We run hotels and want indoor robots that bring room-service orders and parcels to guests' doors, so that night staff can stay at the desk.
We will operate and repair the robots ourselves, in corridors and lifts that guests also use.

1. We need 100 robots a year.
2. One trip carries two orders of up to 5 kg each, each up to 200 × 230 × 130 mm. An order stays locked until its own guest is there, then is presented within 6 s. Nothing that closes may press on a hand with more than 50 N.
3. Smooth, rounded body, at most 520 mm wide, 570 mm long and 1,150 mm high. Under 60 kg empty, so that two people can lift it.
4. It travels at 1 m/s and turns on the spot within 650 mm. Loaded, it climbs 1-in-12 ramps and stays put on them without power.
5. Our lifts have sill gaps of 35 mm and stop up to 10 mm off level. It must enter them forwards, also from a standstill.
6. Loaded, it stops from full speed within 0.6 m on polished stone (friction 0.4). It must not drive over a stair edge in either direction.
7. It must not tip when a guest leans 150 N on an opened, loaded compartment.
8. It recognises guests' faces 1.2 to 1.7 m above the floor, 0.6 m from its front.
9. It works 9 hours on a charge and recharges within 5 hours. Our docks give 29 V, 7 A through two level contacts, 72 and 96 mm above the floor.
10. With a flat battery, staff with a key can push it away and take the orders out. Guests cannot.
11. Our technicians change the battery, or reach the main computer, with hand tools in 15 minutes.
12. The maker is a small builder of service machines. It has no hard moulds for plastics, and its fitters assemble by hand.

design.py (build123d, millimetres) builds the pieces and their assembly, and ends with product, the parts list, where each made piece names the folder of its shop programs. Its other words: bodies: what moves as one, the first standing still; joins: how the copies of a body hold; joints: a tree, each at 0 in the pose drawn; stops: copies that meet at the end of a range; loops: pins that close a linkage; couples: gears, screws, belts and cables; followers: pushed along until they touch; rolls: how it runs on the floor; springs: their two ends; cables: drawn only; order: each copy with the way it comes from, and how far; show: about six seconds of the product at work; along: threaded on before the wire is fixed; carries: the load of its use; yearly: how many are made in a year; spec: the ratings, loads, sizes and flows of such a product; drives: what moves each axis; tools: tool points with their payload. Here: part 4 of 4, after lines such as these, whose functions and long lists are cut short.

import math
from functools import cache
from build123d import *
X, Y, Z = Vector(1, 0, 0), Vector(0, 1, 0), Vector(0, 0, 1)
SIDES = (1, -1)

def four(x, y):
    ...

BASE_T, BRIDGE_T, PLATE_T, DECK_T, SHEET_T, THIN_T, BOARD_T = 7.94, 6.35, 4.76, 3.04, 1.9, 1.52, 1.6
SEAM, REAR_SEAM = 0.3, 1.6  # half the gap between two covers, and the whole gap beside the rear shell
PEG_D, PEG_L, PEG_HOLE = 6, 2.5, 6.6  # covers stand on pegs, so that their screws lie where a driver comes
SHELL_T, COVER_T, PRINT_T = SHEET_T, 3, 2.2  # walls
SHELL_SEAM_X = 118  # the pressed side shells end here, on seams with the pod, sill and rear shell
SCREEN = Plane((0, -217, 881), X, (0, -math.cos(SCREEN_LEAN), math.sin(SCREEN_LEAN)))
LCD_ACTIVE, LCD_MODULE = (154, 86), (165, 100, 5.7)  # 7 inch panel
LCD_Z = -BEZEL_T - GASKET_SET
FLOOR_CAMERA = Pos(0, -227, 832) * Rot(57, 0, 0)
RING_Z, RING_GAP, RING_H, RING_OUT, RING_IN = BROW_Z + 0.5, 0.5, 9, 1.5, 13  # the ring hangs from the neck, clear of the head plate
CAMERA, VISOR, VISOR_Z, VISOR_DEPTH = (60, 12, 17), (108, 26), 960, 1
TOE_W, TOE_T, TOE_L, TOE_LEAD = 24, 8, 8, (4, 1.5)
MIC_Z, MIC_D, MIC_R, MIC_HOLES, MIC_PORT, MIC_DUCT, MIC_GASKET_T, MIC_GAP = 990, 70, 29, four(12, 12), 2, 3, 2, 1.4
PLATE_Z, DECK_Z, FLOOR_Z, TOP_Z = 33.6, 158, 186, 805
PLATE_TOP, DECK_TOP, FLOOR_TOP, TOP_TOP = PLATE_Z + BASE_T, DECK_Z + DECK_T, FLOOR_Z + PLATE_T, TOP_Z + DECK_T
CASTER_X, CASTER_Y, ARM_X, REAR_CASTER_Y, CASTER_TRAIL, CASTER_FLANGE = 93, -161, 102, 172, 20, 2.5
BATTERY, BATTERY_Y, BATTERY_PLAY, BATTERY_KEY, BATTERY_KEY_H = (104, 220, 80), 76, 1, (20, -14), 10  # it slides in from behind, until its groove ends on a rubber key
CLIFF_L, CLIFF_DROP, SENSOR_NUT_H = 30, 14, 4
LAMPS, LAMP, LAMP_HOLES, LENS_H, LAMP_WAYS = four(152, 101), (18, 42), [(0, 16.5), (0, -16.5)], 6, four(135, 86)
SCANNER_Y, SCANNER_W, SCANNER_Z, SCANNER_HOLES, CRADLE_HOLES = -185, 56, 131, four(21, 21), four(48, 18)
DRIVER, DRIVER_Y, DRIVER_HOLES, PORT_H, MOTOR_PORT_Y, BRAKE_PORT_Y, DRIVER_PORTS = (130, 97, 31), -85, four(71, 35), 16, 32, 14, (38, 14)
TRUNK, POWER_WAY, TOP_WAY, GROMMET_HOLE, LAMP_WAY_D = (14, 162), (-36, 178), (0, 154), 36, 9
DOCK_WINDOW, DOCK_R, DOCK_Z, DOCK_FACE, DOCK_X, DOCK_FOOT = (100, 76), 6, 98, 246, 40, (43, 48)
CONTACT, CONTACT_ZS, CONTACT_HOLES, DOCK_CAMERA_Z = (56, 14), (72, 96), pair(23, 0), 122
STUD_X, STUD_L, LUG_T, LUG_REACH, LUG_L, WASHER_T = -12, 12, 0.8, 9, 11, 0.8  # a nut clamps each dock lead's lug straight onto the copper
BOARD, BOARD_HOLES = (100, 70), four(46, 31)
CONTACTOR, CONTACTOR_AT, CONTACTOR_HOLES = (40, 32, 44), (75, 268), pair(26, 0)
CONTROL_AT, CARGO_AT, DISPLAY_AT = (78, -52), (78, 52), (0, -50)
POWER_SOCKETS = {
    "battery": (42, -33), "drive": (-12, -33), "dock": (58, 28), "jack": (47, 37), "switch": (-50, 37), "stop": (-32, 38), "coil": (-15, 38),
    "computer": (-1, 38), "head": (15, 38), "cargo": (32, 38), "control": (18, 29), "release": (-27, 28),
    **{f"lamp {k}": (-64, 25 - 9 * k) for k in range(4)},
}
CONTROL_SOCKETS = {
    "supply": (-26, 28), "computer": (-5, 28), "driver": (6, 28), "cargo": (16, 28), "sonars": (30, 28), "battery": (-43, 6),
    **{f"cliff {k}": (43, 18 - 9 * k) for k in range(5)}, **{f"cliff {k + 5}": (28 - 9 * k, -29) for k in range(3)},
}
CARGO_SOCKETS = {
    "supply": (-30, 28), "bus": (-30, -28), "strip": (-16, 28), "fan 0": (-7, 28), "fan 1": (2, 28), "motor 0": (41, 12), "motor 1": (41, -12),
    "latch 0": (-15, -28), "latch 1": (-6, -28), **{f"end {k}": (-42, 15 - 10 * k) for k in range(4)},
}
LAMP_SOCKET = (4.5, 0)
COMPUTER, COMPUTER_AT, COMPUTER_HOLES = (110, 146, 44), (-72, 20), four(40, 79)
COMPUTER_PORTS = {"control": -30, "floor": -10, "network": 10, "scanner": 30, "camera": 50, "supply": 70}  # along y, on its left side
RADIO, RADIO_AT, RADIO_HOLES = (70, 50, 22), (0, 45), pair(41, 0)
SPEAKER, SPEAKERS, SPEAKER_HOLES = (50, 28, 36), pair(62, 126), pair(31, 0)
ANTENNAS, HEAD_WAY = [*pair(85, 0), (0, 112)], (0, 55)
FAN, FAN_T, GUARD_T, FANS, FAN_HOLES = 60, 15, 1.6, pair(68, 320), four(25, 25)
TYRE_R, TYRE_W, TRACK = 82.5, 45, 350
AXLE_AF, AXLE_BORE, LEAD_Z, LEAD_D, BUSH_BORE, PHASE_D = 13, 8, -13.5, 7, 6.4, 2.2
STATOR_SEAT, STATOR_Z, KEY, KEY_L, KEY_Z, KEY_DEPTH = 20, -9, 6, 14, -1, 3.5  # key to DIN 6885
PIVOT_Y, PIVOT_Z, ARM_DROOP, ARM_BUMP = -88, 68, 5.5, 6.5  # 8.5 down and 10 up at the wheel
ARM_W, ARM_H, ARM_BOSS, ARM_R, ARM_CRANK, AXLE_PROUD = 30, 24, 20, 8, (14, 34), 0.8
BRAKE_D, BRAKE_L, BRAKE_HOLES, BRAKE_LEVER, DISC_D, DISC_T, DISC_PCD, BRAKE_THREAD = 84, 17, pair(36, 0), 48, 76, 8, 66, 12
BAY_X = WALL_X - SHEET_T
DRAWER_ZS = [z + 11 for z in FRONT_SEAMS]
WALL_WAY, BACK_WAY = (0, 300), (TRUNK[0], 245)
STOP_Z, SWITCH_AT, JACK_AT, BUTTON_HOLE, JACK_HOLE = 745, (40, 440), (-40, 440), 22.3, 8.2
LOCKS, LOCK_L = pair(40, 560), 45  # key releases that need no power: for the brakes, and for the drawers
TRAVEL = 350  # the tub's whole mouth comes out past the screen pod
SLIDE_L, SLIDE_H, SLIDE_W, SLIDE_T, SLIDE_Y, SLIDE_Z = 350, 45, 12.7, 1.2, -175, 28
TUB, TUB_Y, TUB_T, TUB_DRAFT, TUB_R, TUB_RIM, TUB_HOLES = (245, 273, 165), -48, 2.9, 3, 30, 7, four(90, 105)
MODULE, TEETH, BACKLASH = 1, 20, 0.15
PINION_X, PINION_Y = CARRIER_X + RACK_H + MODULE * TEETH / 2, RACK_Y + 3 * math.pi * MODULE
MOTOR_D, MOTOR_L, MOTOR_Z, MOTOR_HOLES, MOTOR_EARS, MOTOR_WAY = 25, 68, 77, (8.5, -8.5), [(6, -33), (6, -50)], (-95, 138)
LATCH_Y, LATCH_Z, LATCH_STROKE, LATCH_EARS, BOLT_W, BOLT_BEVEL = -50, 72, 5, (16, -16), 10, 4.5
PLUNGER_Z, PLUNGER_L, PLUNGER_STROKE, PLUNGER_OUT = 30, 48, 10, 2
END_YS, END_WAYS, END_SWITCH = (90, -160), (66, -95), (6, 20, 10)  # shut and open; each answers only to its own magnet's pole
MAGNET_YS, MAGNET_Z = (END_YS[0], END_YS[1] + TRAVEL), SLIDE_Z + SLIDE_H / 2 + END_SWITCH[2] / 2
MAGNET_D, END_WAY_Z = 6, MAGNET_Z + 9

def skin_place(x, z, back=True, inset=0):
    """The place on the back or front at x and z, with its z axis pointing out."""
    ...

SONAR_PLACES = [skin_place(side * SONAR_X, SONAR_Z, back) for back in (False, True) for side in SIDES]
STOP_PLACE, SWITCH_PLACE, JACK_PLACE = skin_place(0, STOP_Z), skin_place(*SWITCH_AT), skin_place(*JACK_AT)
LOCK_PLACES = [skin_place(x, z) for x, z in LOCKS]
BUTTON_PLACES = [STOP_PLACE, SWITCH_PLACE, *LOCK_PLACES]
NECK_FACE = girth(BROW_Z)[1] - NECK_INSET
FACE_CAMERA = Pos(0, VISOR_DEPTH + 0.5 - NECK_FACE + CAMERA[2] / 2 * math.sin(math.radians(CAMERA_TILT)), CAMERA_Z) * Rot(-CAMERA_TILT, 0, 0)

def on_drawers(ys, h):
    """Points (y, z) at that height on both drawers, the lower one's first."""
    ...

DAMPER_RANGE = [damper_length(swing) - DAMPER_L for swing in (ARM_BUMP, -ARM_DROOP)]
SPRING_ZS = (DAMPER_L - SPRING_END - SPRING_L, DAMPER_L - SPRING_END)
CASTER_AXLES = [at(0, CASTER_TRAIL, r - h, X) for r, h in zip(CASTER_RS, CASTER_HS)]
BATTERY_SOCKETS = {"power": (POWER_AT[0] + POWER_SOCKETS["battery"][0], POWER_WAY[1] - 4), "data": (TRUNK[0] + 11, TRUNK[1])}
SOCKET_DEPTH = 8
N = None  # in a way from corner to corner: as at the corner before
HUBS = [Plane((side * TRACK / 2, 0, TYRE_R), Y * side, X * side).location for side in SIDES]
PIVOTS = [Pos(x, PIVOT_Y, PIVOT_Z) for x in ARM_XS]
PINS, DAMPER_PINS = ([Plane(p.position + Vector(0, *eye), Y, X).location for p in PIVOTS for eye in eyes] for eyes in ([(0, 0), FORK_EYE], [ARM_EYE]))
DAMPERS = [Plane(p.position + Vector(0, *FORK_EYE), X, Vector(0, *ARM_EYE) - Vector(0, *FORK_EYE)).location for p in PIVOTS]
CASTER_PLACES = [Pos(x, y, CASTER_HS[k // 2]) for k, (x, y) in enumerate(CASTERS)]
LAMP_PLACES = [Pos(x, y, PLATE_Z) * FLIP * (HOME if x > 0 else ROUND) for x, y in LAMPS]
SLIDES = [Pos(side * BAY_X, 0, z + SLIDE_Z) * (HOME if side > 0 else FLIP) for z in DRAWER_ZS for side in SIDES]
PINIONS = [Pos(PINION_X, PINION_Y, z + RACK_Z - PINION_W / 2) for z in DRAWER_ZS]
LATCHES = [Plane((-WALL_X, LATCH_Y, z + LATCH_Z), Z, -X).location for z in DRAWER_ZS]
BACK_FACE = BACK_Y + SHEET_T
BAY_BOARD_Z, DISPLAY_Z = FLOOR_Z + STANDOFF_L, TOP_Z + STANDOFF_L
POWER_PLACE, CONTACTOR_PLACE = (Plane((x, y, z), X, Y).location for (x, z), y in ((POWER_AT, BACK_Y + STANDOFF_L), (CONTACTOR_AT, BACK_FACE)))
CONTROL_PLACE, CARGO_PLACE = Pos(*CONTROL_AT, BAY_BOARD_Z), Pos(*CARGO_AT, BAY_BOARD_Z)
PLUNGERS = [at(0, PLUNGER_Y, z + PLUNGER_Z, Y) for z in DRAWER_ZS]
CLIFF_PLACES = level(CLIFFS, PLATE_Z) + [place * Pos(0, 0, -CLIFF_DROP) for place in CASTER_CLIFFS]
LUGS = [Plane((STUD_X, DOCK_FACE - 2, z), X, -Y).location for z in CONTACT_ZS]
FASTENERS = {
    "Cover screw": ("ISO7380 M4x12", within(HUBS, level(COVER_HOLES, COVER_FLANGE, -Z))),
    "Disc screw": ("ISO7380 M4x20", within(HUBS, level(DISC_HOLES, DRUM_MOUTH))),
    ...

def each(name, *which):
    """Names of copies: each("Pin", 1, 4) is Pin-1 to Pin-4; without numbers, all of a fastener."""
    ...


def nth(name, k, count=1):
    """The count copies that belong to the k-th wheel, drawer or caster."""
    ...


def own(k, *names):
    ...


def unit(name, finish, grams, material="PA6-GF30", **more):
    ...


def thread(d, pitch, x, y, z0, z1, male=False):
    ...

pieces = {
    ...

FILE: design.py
    "Power switch": unit("latching power switch 22 mm, 24 V 5 A", "steel", 30, "stainless steel 304", threads=[thread(22, 1, 0, 0, 0, -14, True)]),
    "Release lock": unit("key lock 22 mm that pulls two Bowden cables by 8 mm, with a forced-break NC contact 24 V 1 A", "chrome", 85, "zinc", threads=[thread(22, 1, 0, 0, 0, -14, True)]),
    "Button nut": unit("panel nut M22 x 1", "black plastic", 2, threads=[thread(22, 1, 0, 0, 0, -5)]),
}

HANDS, LEVELS = ("left", "right"), ("lower", "upper")
CASTER_NAMES = ("rear left", "rear right", "front left", "front right")
MOUNTS, FRONTS = ("Middle mount-1", "Upper mount-1"), ("Middle front-1", "Upper front-1")
WALLS = ("Left wall-1", "Right wall-1")
STRIPS = [[f"{storey.title()} {hand} strip-1" for storey in LEVELS] for hand in HANDS]
WHEEL_SPEED = round(math.degrees(1000 / TYRE_R))  # 1 m/s
CASTER_PARTS = [own(k, *(f"{caster} {part}" for part in ("plate", "fork", "wheel"))) for caster in ("Caster", "Front caster") for k in range(2)]
bodies, joins, joints, stops, loops, springs, couples, followers, drives = {"frame": ["Base plate-1"]}, [], [], [], [], [], [], [], []


def join(these, to, how):
    joins.extend([one, to, how] for one in ([these] if isinstance(these, str) else these))


def joint(name, kind, on, place, axis, **more):
    joints.append({"name": name, "type": kind, "on": on, "moves": name, "at": list(place), "axis": list(axis), **more})


for k, hand in enumerate(HANDS):
    arm, wheel, damper, rod = (f"{hand} {part}" for part in ("arm", "wheel", "damper", "damper rod"))
    axle, drum, cover, swing = own(k, "Axle", "Drum", "Hub cover", "Arm")
    bodies[arm] = own(k, "Arm", "Axle clamp", "Axle", "Key", "Stator", "Encoder head", "Axle grommet", "Lead bush", "Wave spring", "Brake", "Damper pin")
    bodies[arm] += [c for name, count in (("Bush", 2), ("Inner ring", 2), ("Clamp screw", 4), ("Brake screw", 2)) for c in nth(name, k, count)] + nth("Clip", k + 4, 2)
    bodies[wheel] = own(k, "Drum", "Hub cover", "Tyre", "Magnet ring", "Encoder ring", "Brake disc") + nth("Outer ring", k, 2) + nth("Cover screw", k, 6) + nth("Disc screw", k, 3)
    bodies[damper], bodies[rod] = own(k, "Damper", "Spring"), own(k, "Damper rod")
    joint(arm, "hinge", "frame", PIVOTS[k].position, X, range=[-ARM_DROOP, ARM_BUMP])  # on a level floor it stands at 0
    joint(damper, "hinge", "frame", DAMPERS[k].position, X, range=[-ARM_BUMP, ARM_BUMP])
    joint(rod, "slide", damper, DAMPERS[k].position, Plane(DAMPERS[k]).z_dir, range=DAMPER_RANGE)
    loops.append({"between": [rod, arm], "at": list(DAMPER_PINS[k].position), "axis": list(X)})
    springs.append({"copy": f"Spring-{k + 1}", **{end: [body, list((DAMPERS[k] * Pos(0, 0, z)).position)] for end, body, z in zip(("from", "to"), (damper, rod), SPRING_ZS)}})
    joint(wheel, "hinge", arm, HUBS[k].position, X)
    stops += [{"joint": arm, "at": -ARM_DROOP, "between": own(k, "Arm", "Buffer")}, {"joint": arm, "at": ARM_BUMP, "between": own(k, "Damper rod", "Damper")}]
    drives.append({"joint": wheel, "by": own(k, "Stator", "Magnet ring"), "rated": 5, "peak": 12, "speed": WHEEL_SPEED, "brake": True})
    join(own(k, "Key", "Stator", "Axle grommet", "Lead bush"), axle, "press")
    join(own(k, "Magnet ring", "Tyre"), drum, "glue")
    join(f"Outer ring-{2 * k + 1}", drum, "press")
    join(f"Outer ring-{2 * k + 2}", cover, "press")
    join(own(k, "Encoder ring"), cover, "glue")
    join(own(k, "Encoder head"), f"Stator-{k + 1}", "glue")
    join(own(k, "Axle clamp"), axle, "clamp")
    join(nth("Bush", k, 2), swing, "press")
    for j, name in (2 * k, f"Pivot pin-{2 * k + 1}"), (2 * k + 1, f"Pivot pin-{2 * k + 2}"), (k + 4, f"Damper pin-{k + 1}"):
        join(nth("Clip", j, 2), name, "snap")
    join(nth("Dowel", k, 2), f"Fork-{k + 1}", "press")
    join(own(k, "Shell foot", "Shell head") + STRIPS[k] + [f"{hand.title()} trim-1"], f"{hand.title()} shell-1", "glue")
    for strip, insert in zip(STRIPS[k], nth("Strip insert", k, 2)):
        join(insert, strip, "press")  # set with heat
    join(nth("Wall nut", k, 3) + nth("Wall nut", k + 2, 3) + nth("Small nut", k, 4) + own(k, "Service nut"), WALLS[k], "press")
    join(own(k, "Wall grommet"), WALLS[k], "snap")

for k, name in enumerate(CASTER_NAMES):
    bodies[f"{name} swivel"], bodies[f"{name} caster"] = ([part] for part in CASTER_PARTS[k][1:])
    joint(f"{name} swivel", "hinge", "frame", CASTER_PLACES[k].position, Z)
    joint(f"{name} caster", "hinge", f"{name} swivel", (CASTER_PLACES[k] * CASTER_AXLES[k // 2]).position, X)

for k, storey in enumerate(LEVELS):
    drawer, pinion, latch, plunger = (f"{storey} {part}" for part in ("drawer", "pinion", "latch", "plunger"))
    nuts, inserts = nth("Carrier nut", k, 4) + nth("Tub nut", k, 4), nth("Insert", k + 2, 4)
    bodies[drawer] = own(k, "Carrier", "Tub", "Rack") + [MOUNTS[k], FRONTS[k]] + nuts + inserts
    bodies[drawer] += [c for name, count in (("Slide runner", 2), ("Magnet", 2), ("Runner screw", 4), ("Tub screw", 4), ("Mount screw", 4), ("Rack screw", 5), ("Rack insert", 5)) for c in nth(name, k, count)]
    bodies[pinion], bodies[latch], bodies[plunger] = own(k, "Pinion", "Motor shaft", "Set screw"), own(k, "Latch bolt"), own(k, "Plunger pin")
    joint(latch, "slide", "frame", LATCHES[k].position, -X, range=[0, LATCH_STROKE])
    joint(drawer, "slide", "frame", (0, 0, DRAWER_ZS[k] + SLIDE_Z), -Y, range=[0, TRAVEL], after={latch: LATCH_STROKE})
    joint(pinion, "hinge", "frame", PINIONS[k].position, Z)
    couples.append({"follows": pinion, "drive": drawer, "ratio": math.degrees(2 / (MODULE * TEETH)), "between": own(k, "Pinion", "Rack")})
    for s, hand in enumerate(HANDS, 2 * k):
        middle = f"{storey} {hand} slide"
        bodies[middle] = own(s, "Slide middle")
        joint(middle, "slide", "frame", SLIDES[s].position, -Y, range=[0, TRAVEL / 2])
        couples.append({"follows": middle, "drive": drawer, "ratio": 0.5, "between": own(s, "Slide middle", "Slide runner"), "unit": True})
    joint(plunger, "slide", "frame", PLUNGERS[k].position, -Y, range=[0, PLUNGER_STROKE])
    followers.append({"joint": plunger, "between": own(k, "Plunger pin", "Tub"), "toward": 1})
    stops += [{"joint": plunger, "at": PLUNGER_STROKE, "between": own(k, "Plunger pin", "Plunger")}]
    stops += [{"joint": drawer, "at": end, "between": own(2 * k, "Slide runner", "Slide middle")} for end in (0, TRAVEL)]
    stops += [{"joint": latch, "at": end, "between": own(k, "Latch bolt", "Solenoid")} for end in (0, LATCH_STROKE)]
    drives.append({"joint": drawer, "by": own(k, "Gearmotor", "Motor shaft"), "rated": 40, "peak": 40, "speed": 80, "brake": False})
    drives.append({"joint": latch, "by": own(k, "Solenoid", "Latch bolt"), "rated": 5, "peak": 5, "speed": 50, "brake": False})
    join(nuts, f"Carrier-{k + 1}", "press")
    join(nth("Magnet", k, 2), f"Carrier-{k + 1}", "glue")
    join(inserts, MOUNTS[k], "press")  # knurled inserts, set with heat
    join(nth("End switch", k, 2), f"Slide rail-{2 * k + 2}", "glue")
    join(nth("Rack insert", k, 5), f"Rack-{k + 1}", "press")  # set with heat
    join(MOUNTS[k], FRONTS[k], "glue")

for first, last, plate in (1, 4, "Rear wall-1"), (5, 12, "Floor-1"), (13, 16, "Top deck-1"):
    join(each("Standoff", first, last), plate, "press")
for k, holder in enumerate(("Skirt bracket-1", "Rear foot-1", "Rear head-1", "Neck-1")):
    join(nth("Insert", k, 2), holder, "press")  # set with heat
for k, holder in enumerate(("Bezel-1", "Neck-1")):
    join(nth("Small insert", k, 4), holder, "press")  # set with heat
for k, plate in enumerate(("Deck-1", "Deck-1", "Top deck-1", "Head plate-1")):
    join(own(k, "Deck grommet"), plate, "snap")
join(each("Floor grommet", 1, 2), "Floor-1", "snap")
join("Wall grommet-3", "Rear wall-1", "snap")
join(each("Plate grommet", 1, 4), "Base plate-1", "snap")
join(each("Lead grommet", 1, 2), "Left wall-1", "snap")
join(each("Lead grommet", 3, 6), "Right wall-1", "snap")
join(each("Fan nut") + each("Contactor nut"), "Rear wall-1", "press")
join(each("Top nut"), "Top deck-1", "press")
join(each("Hatch nut"), "Battery hatch-1", "press")
join(each("Battery pad", 1, 2), "Battery-1", "glue")
join(["Lower mount-1", "Left ear-1", "Right ear-1"], "Lower front-1", "glue")
join(["Skirt bracket-1", "Skirt trim-1", *each("Sonar", 1, 2)], "Front skirt-1", "glue")
join(["Dock block-1", *each("Sonar", 3, 4)], "Rear skirt-1", "glue")
for k in range(2):
    join(own(k, "Stud"), f"Contact-{k + 1}", "press")
join("Camera-2", "Dock block-1", "glue")
join("Camera-3", "Screen pod-1", "glue")
join(["Display-1", "Bezel-1"], "Display gasket-1", "glue")
join("Display gasket-2", "Display-1", "glue")
join("Cover glass-1", "Bezel-1", "glue")
join(each("Antenna", 1, 3), "Head plate-1", "glue")
join("Light strip-1", "Light ring-1", "glue")
join(["Cap-1", "Camera-1", "Light ring-1", "Microphone gasket-1", *each("Heel pad", 1, 2)], "Neck-1", "glue")


def put(these, way=N, travel=0):
    step = {"put": [these] if isinstance(these, str) else these}
    return step | {"from": [round(v, 4) for v in way], "travel": travel} if way else step


def fasten(*names, travel=25):
    """Steps for these fasteners, each along its own axis."""
    ways = {}
    for name in (copy for some in names for copy in some):
        kind, _, number = name.rpartition("-")
        way = Plane(FASTENERS[kind][1][int(number) - 1]).z_dir * (-1 if kind == "Standoff" else 1)
        ways.setdefault(tuple(round(v, 4) for v in way), []).append(name)
    return [put(these, way, travel) for way, these in ways.items()]


def reach_in(names, *corners):
    """Steps for fasteners deep inside: back along the axis, then by these places (N keeps a coordinate) to the open."""
    steps = []
    for name in names:
        kind, _, number = name.rpartition("-")
        seat = Plane(FASTENERS[kind][1][int(number) - 1])
        way = [seat.origin, seat.origin + seat.z_dir * 45]
        for corner in corners:
            way.append(Vector(*(old if new is N else new for old, new in zip(way[-1], corner))))
        steps.append({"put": [name], "path": [list(b - a) for a, b in zip(way, way[1:])]})
    return steps


def group(name, steps, way, travel):
    """Built aside, and then put in."""
    return [{"group": name, "steps": steps}, put("@" + name, way, travel)]


def bearing(k):
    return own(k, "Inner ring", "Outer ring")


def wheel_unit(k):
    out = X * SIDES[k]
    drum = [put(own(k, "Drum")), put(bearing(2 * k), -out, 50), put(own(k, "Magnet ring"), -out, 40), put(own(k, "Tyre"), out, 60)]
    cover = [put(own(k, "Hub cover")), put(bearing(2 * k + 1), out, 30), put(own(k, "Encoder ring"), out, 20), put(own(k, "Brake", "Brake disc"), -out, 20), *fasten(nth("Disc screw", k, 3))]
    stator = [put(own(k, "Stator")), put(own(k, "Encoder head"), -out, 20)]
    motor = [put(own(k, "Axle")), put(own(k, "Key", "Lead bush"), Z, 15), *group(f"stator {k}", stator, out, 50), put(own(k, "Wave spring"), out, 20), *group(f"drum {k}", drum, out, 60)]
    motor += [*group(f"cover {k}", cover, -out, 90), *fasten(nth("Cover screw", k, 6)), put(own(k, "Axle grommet"), -out, 15)]
    arm = [put(own(k, "Arm")), put(f"Bush-{2 * k + 1}", X, 15), put(f"Bush-{2 * k + 2}", -X, 15)]
    arm += [put(own(k, "Damper", "Damper rod", "Spring"), Z, 40), put(own(k, "Damper pin"), -out, 45), put(nth("Clip", k + 4, 2), -Y, 20)]
    arm += [*group(f"fork {k}", [put(own(k, "Fork")), put(nth("Dowel", k, 2), -Z, 15)], -Y, 40), put(nth("Pivot pin", k, 2), -out, 60), put(nth("Clip", k, 4), -Y, 20)]
    arm += [*group(f"motor {k}", motor, -Z, 110), put(own(k, "Axle clamp"), -Z, 30), *fasten(nth("Clamp screw", k, 4)), *fasten(nth("Brake screw", k, 2), travel=45)]
    return group(f"wheel {k}", arm, Z, 180)


def caster_unit(bracket, *which):
    """A seat or the bridge, with its casters and their cliff sensors."""
    steps = [put(bracket), *(put(CASTER_PARTS[c], -Z, 70) for c in which), *fasten(*(nth("Caster screw", c, 4) for c in which), travel=105)]
    steps += [put([f"{name}-{c + 5}" for c in which], Z, 30) for name in ("Cliff sensor", "Sensor nut")]
    return group(bracket.lower(), steps, Z, 80)


def wall_unit(k):
    inward, slides = X * -SIDES[k], (k, k + 2)
    grommets = own(k, "Wall grommet") + (each("Lead grommet", 3, 6) if k else each("Lead grommet", 1, 2))
    steps = [put(WALLS[k]), *fasten(*(nth("Wall nut", s, 3) for s in slides), nth("Small nut", k, 4), own(k, "Service nut")), put(grommets, inward, 15)]
    steps += [put(own(s, "Slide rail", "Slide middle", "Slide runner"), inward, 25) for s in slides] + fasten(*(nth("Rail screw", s, 3) for s in slides))
    return group(f"wall {k}", steps + ([put(each("End switch", 1, 4), inward, 15)] if k else []), Z, 650)


def drawer_unit(k):
    """The front goes on after the motor, so that a driver reaches the screws which set the pinion's mesh."""
    front = [put(MOUNTS[k]), *fasten(nth("Insert", k + 2, 4)), put(FRONTS[k], -Y, 80)]
    rack = [put(own(k, "Rack")), *fasten(nth("Rack insert", k, 5))]
    carrier = [put(own(k, "Carrier")), *fasten(nth("Carrier nut", k, 4), nth("Tub nut", k, 4)), *group(f"rack {k}", rack, X, 20), *fasten(nth("Rack screw", k, 5)), put(nth("Magnet", k, 2), -X, 10)]
    carrier += [put(own(k, "Tub"), Z, 100), *fasten(nth("Tub screw", k, 4))]
    motor = [put(own(k, "Motor bracket")), put(own(k, "Gearmotor", "Motor shaft"), Z, 50), *fasten(nth("Motor screw", k, 2)), put(own(k, "Pinion"), -Z, 25), put(own(k, "Set screw"), X, 15)]
    steps = [*group(f"drawer {k}", carrier, -Y, 450), *fasten(nth("Runner screw", k, 4), travel=40), *group(f"drawer motor {k}", motor, X, 100), *fasten(nth("Bracket screw", k, 2))]
    return [*steps, *group(f"front {k}", front, -Y, 80), *fasten(nth("Mount screw", k, 4), travel=100), put(own(k, "Solenoid", "Latch bolt"), -X, 100), *fasten(nth("Latch screw", k, 2))]


def shell_unit(k):
    out, hand = X * SIDES[k], HANDS[k].title()
    steps = [put(f"{hand} shell-1"), put(own(k, "Shell foot", "Shell head"), -out, 130), put(STRIPS[k], -out, 50), *fasten(nth("Strip insert", k, 2)), put(f"{hand} trim-1", -out, 100)]
    return [{"group": f"shell {k}", "steps": steps}, {"put": [f"@shell {k}"], "path": [[0, 0, PEG_L + 0.2], list(out * 150)]}]


def sonars(first):
    return [put(f"Sonar-{k + 1}", -Plane(SONAR_PLACES[k]).z_dir, 30) for k in (first, first + 1)]


SCREEN_OUT, JACK_OUT = SCREEN.z_dir, Plane(JACK_PLACE).z_dir
deck = [put("Deck-1"), put(each("Deck grommet", 1, 2), Z, 15), put("Wheel driver-1", -Z, 30)]
deck += [*group("scanner", [put("Scanner cradle-1"), put("Laser scanner-1", Z, 40), *fasten(each("Scanner screw"))], -Z, 80), *fasten(each("Deck screw"))]
rear_wall = [put("Rear wall-1"), *fasten(each("Fan nut"), each("Contactor nut"), each("Standoff", 1, 4)), put(["Wall grommet-3", "Power board-1", "Contactor-1", *each("Fan", 1, 2)], Y, 20)]
rear_wall += [put(each("Fan guard", 1, 2), Y, 10), *fasten(each("Fan screw"), each("Board screw", 1, 4), each("Unit screw", 11, 12), travel=50)]
rear_wall += [*(put(own(k, "Plunger", "Plunger pin"), -Y, 20) for k in range(2)), put(each("Sensor nut", 9, 10), -Y, 50), put(each("Sensor nut", 11, 12), Y, 15)]
top_deck = [put("Top deck-1"), *fasten(each("Standoff", 13, 16), each("Top nut")), put(["Deck grommet-3", "Display board-1", "Radio-1", *each("Speaker", 1, 2)], Z, 30), *fasten(each("Board screw", 13, 16), each("Unit screw", 5, 10))]
top_deck += [put(each("Head pillar", 1, 4), Z, 50), *fasten(each("Head screw", 1, 4))]
wall_screws = [step for name, place in zip(each("Wall screw"), FASTENERS["Wall screw"][1]) for step in reach_in([name], *[(N, N, 260)] * (place.position.Z < 260), (N, -400, N))]
body = [put("Floor-1"), *fasten(each("Standoff", 5, 12)), put([*each("Floor grommet", 1, 2), "Computer-1", "Control board-1", "Cargo board-1"], Z, 30), *fasten(each("Board screw", 5, 12), each("Unit screw", 1, 4))]
body += [put(each("Post", 1, 4), Z, 60), *fasten(each("Post screw", 1, 4)), *wall_unit(0), *wall_unit(1), put(each("Shelf", 1, 2), -Y, 400), *wall_screws]
body += [*group("rear wall", rear_wall, Y, 130), *fasten(each("Rear wall screw")), *group("top deck", top_deck, Z, 30), *fasten(each("Post screw", 5, 8))]
front_skirt = [put("Skirt bracket-1"), *fasten(each("Insert", 1, 2)), put("Front skirt-1", -Y, 150), put("Skirt trim-1", Z, 15), *sonars(0)]
rear_skirt = [put("Dock block-1"), *(step for k in range(2) for step in group(f"contact {k}", [put(own(k, "Contact")), put(own(k, "Stud"), Y, 15)], Y, 20)), put("Camera-2", Y, 20)]
rear_skirt += [*fasten(each("Contact screw")), *(put(each(name, 1, 2), -Y, 50) for name in ("Lug", "Lug washer", "Lug nut")), put("Rear skirt-1", Y, 150), *sonars(2)]
bezel = [put("Bezel-1"), *fasten(each("Small insert", 1, 4)), *(put(layer, -SCREEN_OUT, 80) for layer in ("Display gasket-1", "Display-1", "Display gasket-2")), put("Cover glass-1", SCREEN_OUT, 15)]
pod = [put("Screen pod-1"), put("Camera-3", -Plane(FLOOR_CAMERA).y_dir, 30), *group("bezel", bezel, SCREEN_OUT, 60), *fasten(each("Bezel screw"), travel=15)]
head_plate = [put("Head plate-1"), put(["Deck grommet-4", *each("Antenna", 1, 3)], Z, 30)]
hood = [put("Neck-1"), *fasten(each("Insert", 7, 8), each("Small insert", 5, 8)), put("Camera-1", -Plane(FACE_CAMERA).y_dir, 35), put("Cap-1", Z, 60), put(each("Heel pad", 1, 2), -Z, 20)]
hood += [put("Microphone gasket-1", -Z, 20), put("Microphone array-1", -Z, 20), *fasten(each("Board screw", 17, 20)), *group("light ring", [put("Light ring-1"), put("Light strip-1", Z, 15)], -Z, 40)]
rear_shell = [put("Rear shell-1"), put("Charging socket-1", JACK_OUT, 25), put("Socket nut-1", -JACK_OUT, 25)]
for k, (name, place) in enumerate(zip(("Stop button-1", "Power switch-1", *each("Release lock", 1, 2)), BUTTON_PLACES)):
    rear_shell += [put(name, Plane(place).z_dir, 60), put(own(k, "Button nut"), -Plane(place).z_dir, 50)]

order = [
    put("Base plate-1"),
    put(each("Cliff sensor", 1, 4) + each("Buffer", 1, 2) + ["Battery key-1"], Z, 20),
    put(each("Sensor nut", 1, 4) + each("Plate grommet", 1, 4), Z, 30),
    put(each("Lamp board", 1, 4), -Z, 15),
    put(each("Lamp lens", 1, 4), -Z, 15),
    *fasten(each("Lamp screw")),
    put("Skid-1", -Z, 15),
    *fasten(each("Skid screw"), travel=35),
    *caster_unit("Caster seat-1", 0),
    *caster_unit("Right caster seat-1", 1),
    *caster_unit("Caster bridge-1", 2, 3),
    *fasten(each("Seat screw"), each("Bridge screw"), travel=70),
    *wheel_unit(0),
    *wheel_unit(1),
    *fasten(each("Fork screw")),
    put("Battery strap-1", Z, 140),
    *fasten(each("Strap screw")),
    put(each("Pillar", 1, 4), Z, 140),
    *fasten(each("Pillar screw")),
    *group("deck", deck, Z, 70),
    put(each("Spacer", 1, 4), Z, 30),
    *group("body", body, Z, 30),
    *reach_in(each("Body screw"), (300, N, N))[::2],
    *reach_in(each("Body screw"), (-300, N, N))[1::2],
    put("Left wheel cover-1", X, 60),
    put("Right wheel cover-1", -X, 60),
    *group("front skirt", front_skirt, -Y, 160),
    *fasten(each("Skirt screw"), travel=40),
    put("Sill-1", -Y, 50),
    *fasten(each("Sill screw")),
    {"group": "lower front", "steps": [put("Lower front-1"), put(["Lower mount-1", "Left ear-1", "Right ear-1"], Y, 80)]},
    {"put": ["@lower front"], "path": [[0, 0, 8], [0, -130, 0]]},
    *fasten(each("Service screw"), travel=120),
    *drawer_unit(0),
    *drawer_unit(1),
    *group("pod", pod, Z, 130),
    *fasten(each("Top screw", 1, 2)),
    *shell_unit(0),
    *shell_unit(1),
    *group("rear foot", [put("Rear foot-1"), *fasten(each("Insert", 3, 4))], Y, 60),
    *group("rear head", [put("Rear head-1"), *fasten(each("Insert", 5, 6))], Y, 100),
    *reach_in(each("Foot screw"), (N, 350, N)),
    *fasten(each("Top screw", 3, 8), travel=130),
    *group("head plate", head_plate, Z, 30),
    *fasten(each("Head screw", 5, 8)),
    {"group": "hood", "steps": hood},
    {"put": ["@hood"], "path": [[0, TOE_L + SEAM, 0], [0, 0, 50]]},
    *fasten(each("Neck screw"), travel=15),
    *group("rear shell", rear_shell, Y, 120),
    *fasten(each("Rear shell screw")),
    *group("battery", [put("Battery-1"), put(each("Battery pad", 1, 2), Y, 15)], Y, 280),  # it is plugged in before its hatch goes on
    *group("hatch", [put("Battery hatch-1"), *fasten(each("Hatch nut"))], Y, 60),
    *fasten(each("Hatch screw")),
    *group("rear skirt", rear_skirt, Y, 160),
    *fasten(each("Dock screw"), travel=60),
]

BEND, BOWDEN_BEND = 3.3, 10  # the radius of a lead's bends and of a release cable's, in diameters
BOWDEN_RUN = 44  # from a lock's tail to its cables' first corner
WAY_PITCH = 5.5  # between cables that share a grommet


def cable(d, *corners, finish="black rubber", on=None, first=0, bend=BEND):
    """Straight runs and round bends; N keeps a coordinate of the corner before. Its first points may ride on another body."""
    points = [Vector(*corners[0])]
    for corner in corners[1:]:
        points.append(Vector(*(old if new is N else new for old, new in zip(points[-1], corner))))
    ways = [(b - a).normalized() for a, b in zip(points, points[1:])]
    through = [(points[0], ways[0])]
    for point, before, after in zip(points[1:], ways, ways[1:]):
        back = bend * d * math.tan(math.radians(before.get_angle(after)) / 2)
        through += [(point - before * back, before), (point + after * back, after)]
    through.append((points[-1], ways[-1]))
    return {"d": d, "finish": finish, "through": [[on if k < first else "frame", [round(v, 2) for v in point], [round(v, 4) for v in way]] for k, (point, way) in enumerate(through)]}


def spot(place, x, y, z):
    return (place * Pos(x, y, z)).position


POWER, CONTROL, CARGO = ({name: spot(place, *at, BOARD_T + 1) for name, at in sockets.items()} for place, sockets in ((POWER_PLACE, POWER_SOCKETS), (CONTROL_PLACE, CONTROL_SOCKETS), (CARGO_PLACE, CARGO_SOCKETS)))
PORT_X, PORT_Z = COMPUTER_AT[0] + COMPUTER[0] / 2, FLOOR_TOP + PORT_H
DRIVER_BACK, DRIVER_Z, CONTACTOR_Y, BATTERY_Z = DRIVER_Y + DRIVER[1] / 2, DECK_Z - PORT_H, BACK_FACE + CONTACTOR[2], PLATE_TOP + BATTERY[2] - SOCKET_DEPTH
BRAKE_X = ARM_X + (ARM_W + BRAKE_L) / 2
SOCKETS_Z, RADIO_Z, PUCK_Z = DISPLAY_Z + 9, TOP_TOP + RADIO[2], RING_Z + 8.5
NEAR_Y, FAR_Y = DISPLAY_AT[1] + 27.5, DISPLAY_AT[1] - 27.5


def leave(socket, z):
    return [socket, (N, N, z)]


def enter(socket):
    return [(socket.X, socket.Y, N), socket]


def trunk(i, j, z):
    """Up through deck and floor to z, in place i, j of the grommets."""
    return [(TRUNK[0] + WAY_PITCH * i, TRUNK[1] + WAY_PITCH * j, N), (N, N, z)]


def into_bay(i, j):
    """Up the trunk, and forward through the rear wall."""
    return [*trunk(i, j, BACK_WAY[1] + WAY_PITCH * j), (N, 112, N)]


def out_of_bay(socket, i, j, y):
    """From a socket in the bay back through place i, j of the rear wall's grommet."""
    return [*leave(socket, BACK_WAY[1] + WAY_PITCH * j), (BACK_WAY[0] + WAY_PITCH * i, 112, N), (N, y, N)]


def off_board(name, y):
    return [POWER[name], (N, y, N)]


def board_to_bay(name, y, i, j):
    """From the power board across to place i, j of the rear wall's grommet, and forward through it."""
    return [*off_board(name, y), (N, N, BACK_WAY[1] + WAY_PITCH * j), (BACK_WAY[0] + WAY_PITCH * i, N, N), (N, 112, N)]


def lane(x, z, rise):
    """Back between the battery and an arm, and up to the height rise."""
    return [(x, -108, z), (N, 90, N), (N, 125, rise)]


def through_side(socket, x, i, j):
    """From a socket up and out through a side wall, as far as x."""
    return [*leave(socket, WALL_WAY[1] + WAY_PITCH * j), (math.copysign(134, x), WALL_WAY[0] + WAY_PITCH * i, N), (x, N, N)]

def port(name):
    """Down beside the computer, and into its side."""
    return [(N, COMPUTER_PORTS[name], N), (N, N, PORT_Z), (PORT_X, N, N)]


def port_to_back(name, i):
    """From the computer's side up, and back through the top of the rear wall's grommet."""
    return [(PORT_X, COMPUTER_PORTS[name], PORT_Z), (-1, N, N), (N, N, BACK_WAY[1] + 2 * WAY_PITCH), (BACK_WAY[0] + WAY_PITCH * i, 112, N), (N, 151, N)]


def to_panel(place, tail, run=18):
    """Into the tail of a part in the rear shell."""
    return [spot(place, 0, 0, -tail - run), spot(place, 0, 0, -tail)]


def above_sonar(k, inboard, z):
    """A lead from the middle of its back, or from inboard of that; it turns up at once, clear of the casters."""
    place = SONAR_PLACES[k]
    offset = -math.copysign(12, place.position.X * Plane(place).x_dir.X) * inboard
    back, corner = (spot(place, offset, 0, -depth) for depth in (17, 28))
    return [back, corner, (corner.X, corner.Y, z)]


def wheel_leads(k):
    """Three phases of 1.5 mm2 and the encoder's lead, out through the axle and in a slack loop to the driver."""
    leads, side = [], SIDES[k]
    for (a, b), colour in zip(four(PHASE_D / 2, PHASE_D / 2), ("yellow", "green", "blue", "black")):
        z = LEAD_Z + 0.6 - b
        start = [spot(HUBS[k], a, 20, z)] if colour == "black" else [spot(HUBS[k], a, 21 + 2 * b, STATOR_Z), spot(HUBS[k], a, 15 + b, z)]
        loop = [(side * (67 + a), N, N), (N, -24 + b, N), (side * (81 + a), DRIVER_Y + MOTOR_PORT_Y + b, N), (N, N, DRIVER_Z + a), (side * DRIVER[0] / 2, N, N)]
        leads.append(cable(PHASE_D, *start, spot(HUBS[k], a, b - 0.5, z), *loop, finish=f"{colour} rubber", on=f"{HANDS[k]} arm", first=2 * len(start) + 3))
    return leads


def brake_lead(k):
    start = Vector(SIDES[k] * BRAKE_X, 0, TYRE_R) + (Z - Y).normalized() * BRAKE_D / 2
    over_damper = [(N, DRIVER_Y + BRAKE_PORT_Y, DRIVER_Z + 7), (SIDES[k] * 94, N, N), (SIDES[k] * 78, N, DRIVER_Z)]
    return cable(3, start, start + (Z - Y) * 10, *over_damper, (SIDES[k] * DRIVER[0] / 2, N, N), on=f"{HANDS[k]} arm", first=3)


def brake_release(k):
    side, lock = SIDES[k], LOCK_PLACES[0] * Pos(-4 * SIDES[k], 0, 0)
    (x, y, _), rise = trunk(1.6 * side, 1.2, 380)
    way = [(side * BRAKE_X, 18, TYRE_R + BRAKE_LEVER), (N, 165, 144), (x, y, 125), rise, *to_panel(lock, LOCK_L, BOWDEN_RUN)]
    return cable(4, *way, finish="grey rubber", on=f"{HANDS[k]} arm", first=1, bend=BOWDEN_BEND)


def latch_release(k):
    lock, z = LOCK_PLACES[1] * Pos(0, 8 * k - 4, 0), DRAWER_ZS[k] + LATCH_Z
    return cable(4, *to_panel(lock, LOCK_L, BOWDEN_RUN)[::-1], (-184, 156, N), (N, 90, N), (-173, 0, z), (N, LATCH_Y + 11, N), finish="grey rubber", bend=BOWDEN_BEND)


def dock_lead(k):
    socket = POWER["dock"] + X * (3 * k - 2)
    way = [spot(LUGS[k], LUG_REACH, 0, LUG_L), (N, 206 + 6 * k, N), (N, N, 132 + 5 * k), (socket.X, POWER_WAY[1] - 4 + 5 * k, N), (N, N, socket.Z), socket]
    return cable(3, *way, finish=("black rubber", "red rubber")[k])


def lamp_lead(k):
    (x, y), socket, z = LAMP_WAYS[k], POWER[f"lamp {k}"], 128 + 2.5 * k
    alongside = [(N, N, 106), (N, -106, N), (math.copysign(60, x), N, N), (N, 90, N), (N, 125, z)] if y < 0 else [(N, N, z)]
    up = [(POWER_WAY[0] + 3 * (k - 1.5), POWER_WAY[1] + 11, N), (N, N, socket.Z), (socket.X, N, N), socket]
    return cable(2, spot(LAMP_PLACES[k], LAMP_SOCKET[0] + 2, 0, BOARD_T + 1.8), (x, N, N), (N, y, N), *alongside, *up)


def cliff_lead(k):
    (x, y, z), row = CLIFF_PLACES[k].position, k // 2
    slot = [(1, -2), (-1, -2), (1, -1), (-1, -1), (1, 0), (-1, 0), (0, -1), (0, 0)][k]
    lane_x = math.copysign(70 if row == 0 else 65, x)
    alongside = [(N, N, 129 if row else 112), (lane_x, -122, 112), *lane(lane_x, 112, 144 - 4 * bool(row))[1:]] if y < 0 else [(N, N, 140 - 2 * row)]
    return cable(3, (x, y, z + CLIFF_L), *alongside, *into_bay(*slot), *enter(CONTROL[f"cliff {k}"]))


def motor_lead(k):
    y, z = MOTOR_WAY[0], DRAWER_ZS[k] + MOTOR_WAY[1]
    inside = BAY_X - 9.5
    socket = Vector(PINION_X, PINION_Y, z) + (Y - X).normalized() * 11
    return cable(3, *through_side(CARGO[f"motor {k}"], 163 + 4 * k, k - 0.5, 0), (N, N, 340), (N, y, 420), (N, N, z), (inside, N, N), (N, socket.Y + socket.X - inside, N), socket)


def end_lead(k):
    (y, z), way = on_drawers(END_YS, END_WAY_Z)[k], END_WAYS[k % 2]
    rise = [(N, N, 335), (N, way, 400), (N, N, z), (4 - BAY_X, N, N), (N, y + math.copysign(END_SWITCH[1] / 2, way - y), z - END_WAY_Z + MAGNET_Z + 2)]
    return cable(2, *through_side(CARGO[f"end {k}"], -159 - 3 * (k // 2), 1 - 2 * (k % 2), 1 - k // 2), *rise)


def bonding_lead(side):
    """Against static: from the charging socket's nut, which is on the battery's minus and grips the rear shell, to a foil tab in a side shell."""
    tab = skin_place(side * (SHELL_SEAM_X + 24), JACK_AT[1] + side * 40, inset=SHELL_T)
    return cable(2, spot(JACK_PLACE, 0, side * 6.5, -SHELL_T - 2.5), spot(JACK_PLACE, 0, side * 40, -SHELL_T - 8), spot(tab, 0, 0, -14), tab.position, finish="green rubber")


def antenna_lead(k):
    puck, way = Vector(*ANTENNAS[k], PUCK_Z), Vector(HEAD_WAY[0] + (8, -8, 0)[k], HEAD_WAY[1] + (-7, -7, 9)[k], PUCK_Z)
    return cable(2, puck + (way - puck).normalized() * 20, way, (N, N, RADIO_Z))


# Cables. They are tied to adhesive mounts every 150 mm and beside each plug; the ties are left out
# Supply rails, with their greatest currents
#   BAT     24 V, 30 A   battery, through its protection board
#   CHARGE  29 V, 7 A    dock contacts, through diodes, a relay and a 10 A fuse: 5.2 A more than the robot takes at rest, so at least 4.6 hours. The socket gives 3 A
#   DRIVE   24 V, 25 A   30 A fuse, XT60 plugs, 4 mm2 wire and the contactor, to the wheel driver (6 A in a motor at rated torque, 15 A at peak)
#   ON      24 V, 4 A    5 A fuse and power switch; feeds both converters, the cargo board, the stop circuit, and the display board with the radio
#   RUN     24 V, 1 A    ON through the stop button's second contact: drawer motors and latches. A diode back to ON and a suppressor take what a pushed drawer generates
#   12 V    2.4 A of 3   power board: computer with scanner and two cameras 2, lamps 0.15, sonars and cliff sensors 0.2
#   5 V     0.3 A        power board: control board. The cargo board makes its own 5 V; scanner, cameras and microphones take theirs from USB
# Drivers and inputs
#   hub motors           wheel driver, three phase leads each; Hall sensors and encoder by the black lead
#   brakes               the wheel driver's brake outputs; their springs apply them when DRIVE drops, and would hold 61 kg on 11 degrees; the tyres grip to 7 on polished stone
#   stop button          first contact breaks the contactor's coil, second breaks RUN: all drives lose their power, brakes and latches spring shut
#   brake release        the key lock's contact, in series with the button's first, is open while its cables hold the brakes off: the robot can't drive then
#   contactor            in series with both, a MOSFET of the control board, which reads RUN and the auxiliary contact. It closes only
#                        after a reset on the screen, and once a relay, a diode and 50 ohms have charged the driver's capacitors
#   charging             the control board reads dock, battery and drive voltages, the pack's thermistor and its gauge, and switches the dock's relay
#   drawer motors        a DRV8871 each on the cargo board, limited to 0.3 A, which is 40 N at the front; their encoders share the six-core lead.
#                        A motor draws its drawer in against the plunger, so that the bolt is free when it is pulled
#   latches, fans, strip MOSFETs on the cargo board; the four end switches go to its inputs
#   sonars, cliffs       control board: one RS485 chain and eight inputs. CAN joins it to battery, wheel driver and cargo board, USB to the computer
#   scanner, floor and rear cameras   computer, by USB. Ethernet goes to the radio, and on to the display board, whose lead also feeds the radio.
#                        Full speed needs floor in the floor camera's view; without that, the cliff sensors allow 0.25 m/s, and backward 0.125 m/s
#   screen, face camera, microphones, speakers   display board
cables = [
    # Power
    cable(7, *off_board("battery", BATTERY_SOCKETS["power"][1]), (N, N, BATTERY_Z), finish="red rubber"),
    cable(7, *off_board("drive", 203), (CONTACTOR_AT[0] - 10, N, N), (N, CONTACTOR_Y, N), finish="red rubber"),
    cable(7, (CONTACTOR_AT[0] + 10, CONTACTOR_Y, POWER["drive"].Z), (N, 217, N), (TRUNK[0], TRUNK[1] + 10, 225), (N, N, 133), (N, 70, N), (DRIVER_PORTS[0], 20, DRIVER_Z), (N, DRIVER_BACK, N), finish="red rubber"),
    cable(4, *off_board("coil", 198), (CONTACTOR_AT[0], N, N), (N, N, CONTACTOR_AT[1] - 10), (N, CONTACTOR_Y, N)),
    *map(dock_lead, range(2)),
    cable(4, *off_board("jack", 160), (-8, N, N), (N, N, 300), *to_panel(JACK_PLACE, 13)),
    cable(4, *off_board("switch", 170), (N, N, 360), *to_panel(SWITCH_PLACE, 30)),
    cable(4, *off_board("stop", 175), (N, N, 380), (-10, N, 600), *to_panel(STOP_PLACE, 42)),
    cable(3, *off_board("release", 186), (N, N, 380), (LOCKS[0][0], N, 540), *to_panel(LOCK_PLACES[0] * Pos(0, 6, 0), LOCK_L)),
    cable(4, *off_board("head", 180), (N, N, 380), (TOP_WAY[0], TOP_WAY[1] - 2, 600), (N, N, 856), (N, NEAR_Y, N), (N, N, SOCKETS_Z)),
    cable(4, *board_to_bay("computer", 164.5, -2, 1), *port("supply")),
    cable(4, *board_to_bay("cargo", 168.5, -1, 1), *enter(CARGO["supply"])),
    cable(4, *board_to_bay("control", 164.5, -1, 2), *enter(CONTROL["supply"])),
    *map(bonding_lead, SIDES),
    # Release cables
    *map(brake_release, range(2)),
    *map(latch_release, range(2)),
    # Base
    *wheel_leads(0),
    *wheel_leads(1),
    *map(brake_lead, range(2)),
    cable(3, (*BATTERY_SOCKETS["data"], BATTERY_Z), *into_bay(2, 0)[1:], *enter(CONTROL["battery"])),
    cable(4, (DRIVER_PORTS[1], DRIVER_BACK, DRIVER_Z), *into_bay(0, -2), *enter(CONTROL["driver"])),
    cable(4, (0, SCANNER_Y + SCANNER_W / 2, DRIVER_Z), (N, -143, N), (N, N, 115), *lane(-60, 115, 137), *into_bay(-2, -1), *port("scanner")),
    cable(4, (TRUNK[0] - 2 * WAY_PITCH, DOCK_FACE - 0.5 - CAMERA[1], DOCK_CAMERA_Z), (N, 218, N), (N, 194, 134), *into_bay(-2, 0), *port("camera")),
    cable(3, *above_sonar(0, True, 120), *above_sonar(1, True, 120)[::-1]),
    cable(3, *above_sonar(1, False, 122), *lane(-75, 116, 146), *above_sonar(3, False, 146)[::-1]),
    cable(3, *above_sonar(3, True, 150), *above_sonar(2, True, 150)[::-1]),
    cable(3, *above_sonar(2, False, 146), *into_bay(2, -1), *enter(CONTROL["sonars"])),
    *map(cliff_lead, range(len(CLIFF_PLACES))),
    *map(lamp_lead, range(4)),
    # Body
    cable(3, *leave(CONTROL["computer"], 228), (10, COMPUTER_PORTS["control"], N), *port("control")[1:]),
    cable(3, *leave(CONTROL["cargo"], 224), *enter(CARGO["bus"])),
    *(cable(2.5, *out_of_bay(CARGO[f"fan {k}"], 1 + side, 1, 145), (N, N, z), (x - side * FAN / 2, N, N)) for k, (side, (x, z)) in enumerate(zip(SIDES, FANS))),
    *map(motor_lead, range(2)),
    *(cable(2.5, *through_side(CARGO[f"latch {k}"], -165, k - 0.5, -1), (N, N, z + LATCH_Z), (N, LATCH_Y + 11, N)) for k, z in enumerate(DRAWER_ZS)),
    *map(end_lead, range(4)),
    # Head
    cable(4, *port_to_back("network", 0), (N, N, 400), (-7, TOP_WAY[1], 500), (N, N, 850), (-20, 60, N), (N, N, RADIO_Z)),
    cable(4, *port_to_back("floor", 1), (N, N, 400), (0, TOP_WAY[1] + 7, 500), (N, N, 862), (-14, 100, N), (N, -150, N), *(spot(FLOOR_CAMERA, -14, CAMERA[1] + y, 0) for y in (14, 0))),
    cable(2.5, *out_of_bay(CARGO["strip"], 1, 1, 157), (N, N, 400), (7, TOP_WAY[1], 500), (N, N, 885), (N, HEAD_WAY[1] + 6, N), (N, N, RING_Z + 12), (34, 105, RING_Z + 5), (N, NECK_FACE - 9.6, N)),
    cable(4, *leave((10, 30, RADIO_Z), 846), (N, NEAR_Y, N), (N, N, SOCKETS_Z)),
    cable(3, spot(SCREEN.location, 8, 0, LCD_Z - LCD_MODULE[2]), spot(SCREEN.location, 8, 0, -40), (N, FAR_Y, N), (N, N, SOCKETS_Z)),
    cable(3, *(spot(FACE_CAMERA, 0, CAMERA[1] + y, 0) for y in (0, 10)), (N, HEAD_WAY[1], N), (N, N, 880), (N, FAR_Y, N), (N, N, SOCKETS_Z)),
    cable(3, *leave((-5, 22, MIC_Z - 9), 952), (N, HEAD_WAY[1] + 2, N), (N, N, 868), (N, NEAR_Y, N), (N, N, SOCKETS_Z)),
    *(cable(2.5, (x, y - SPEAKER[1] / 2, SOCKETS_Z - 3), (N, NEAR_Y, N), (math.copysign(0.15 * BOARD[0], x), N, N)) for x, y in SPEAKERS),
    *map(antenna_lead, range(3)),
]

PAYLOAD = 5  # kg in each drawer
product = {
    "name": "Hotel delivery robot",
    "yearly": 100,
    "pieces": pieces,
    "bodies": bodies,
    "joins": joins,
    "joints": joints,
    "stops": stops,
    "loops": loops,
    "springs": springs,
    "couples": couples,
    "followers": followers,
    "drives": drives,
    "tools": [{"on": f"Tub-{k + 1}", "at": [0, TUB_Y, z + 60], "payload_kg": PAYLOAD} for k, z in enumerate(DRAWER_ZS)],
    "carries": [{"on": own(k, "Tub"), "newtons": 20 * PAYLOAD} for k in range(2)],
    "rolls": {"along": [0, -1, 0], "wheels": [[f"{hand} wheel", f"Tyre-{k + 1}"] for k, hand in enumerate(HANDS)] + [[f"{name} caster", parts[2]] for name, parts in zip(CASTER_NAMES, CASTER_PARTS)]},
    "cables": cables,
    "order": order,
    "show": [
        {"light": True, "move": {"roll": 600}, "seconds": 1.2},
        {"move": {"upper latch": LATCH_STROKE}, "seconds": 0.1},
        {"move": {"upper drawer": TRAVEL}, "seconds": 1},
        {"move": {"upper drawer": 0}, "seconds": 1},
        {"move": {"upper latch": 0, "lower latch": LATCH_STROKE}, "seconds": 0.1},
        {"move": {"lower drawer": TRAVEL}, "seconds": 1},
        {"move": {"lower drawer": 0}, "seconds": 1},
        {"move": {"lower latch": 0}, "seconds": 0.1},
        {"move": {"roll": 0}, "seconds": 1.2},
    ],
    "spec": {"grams": 50000, "size": [N, N, 1000], "volts": 24, "watts": 50, "run_hours": 9},
}
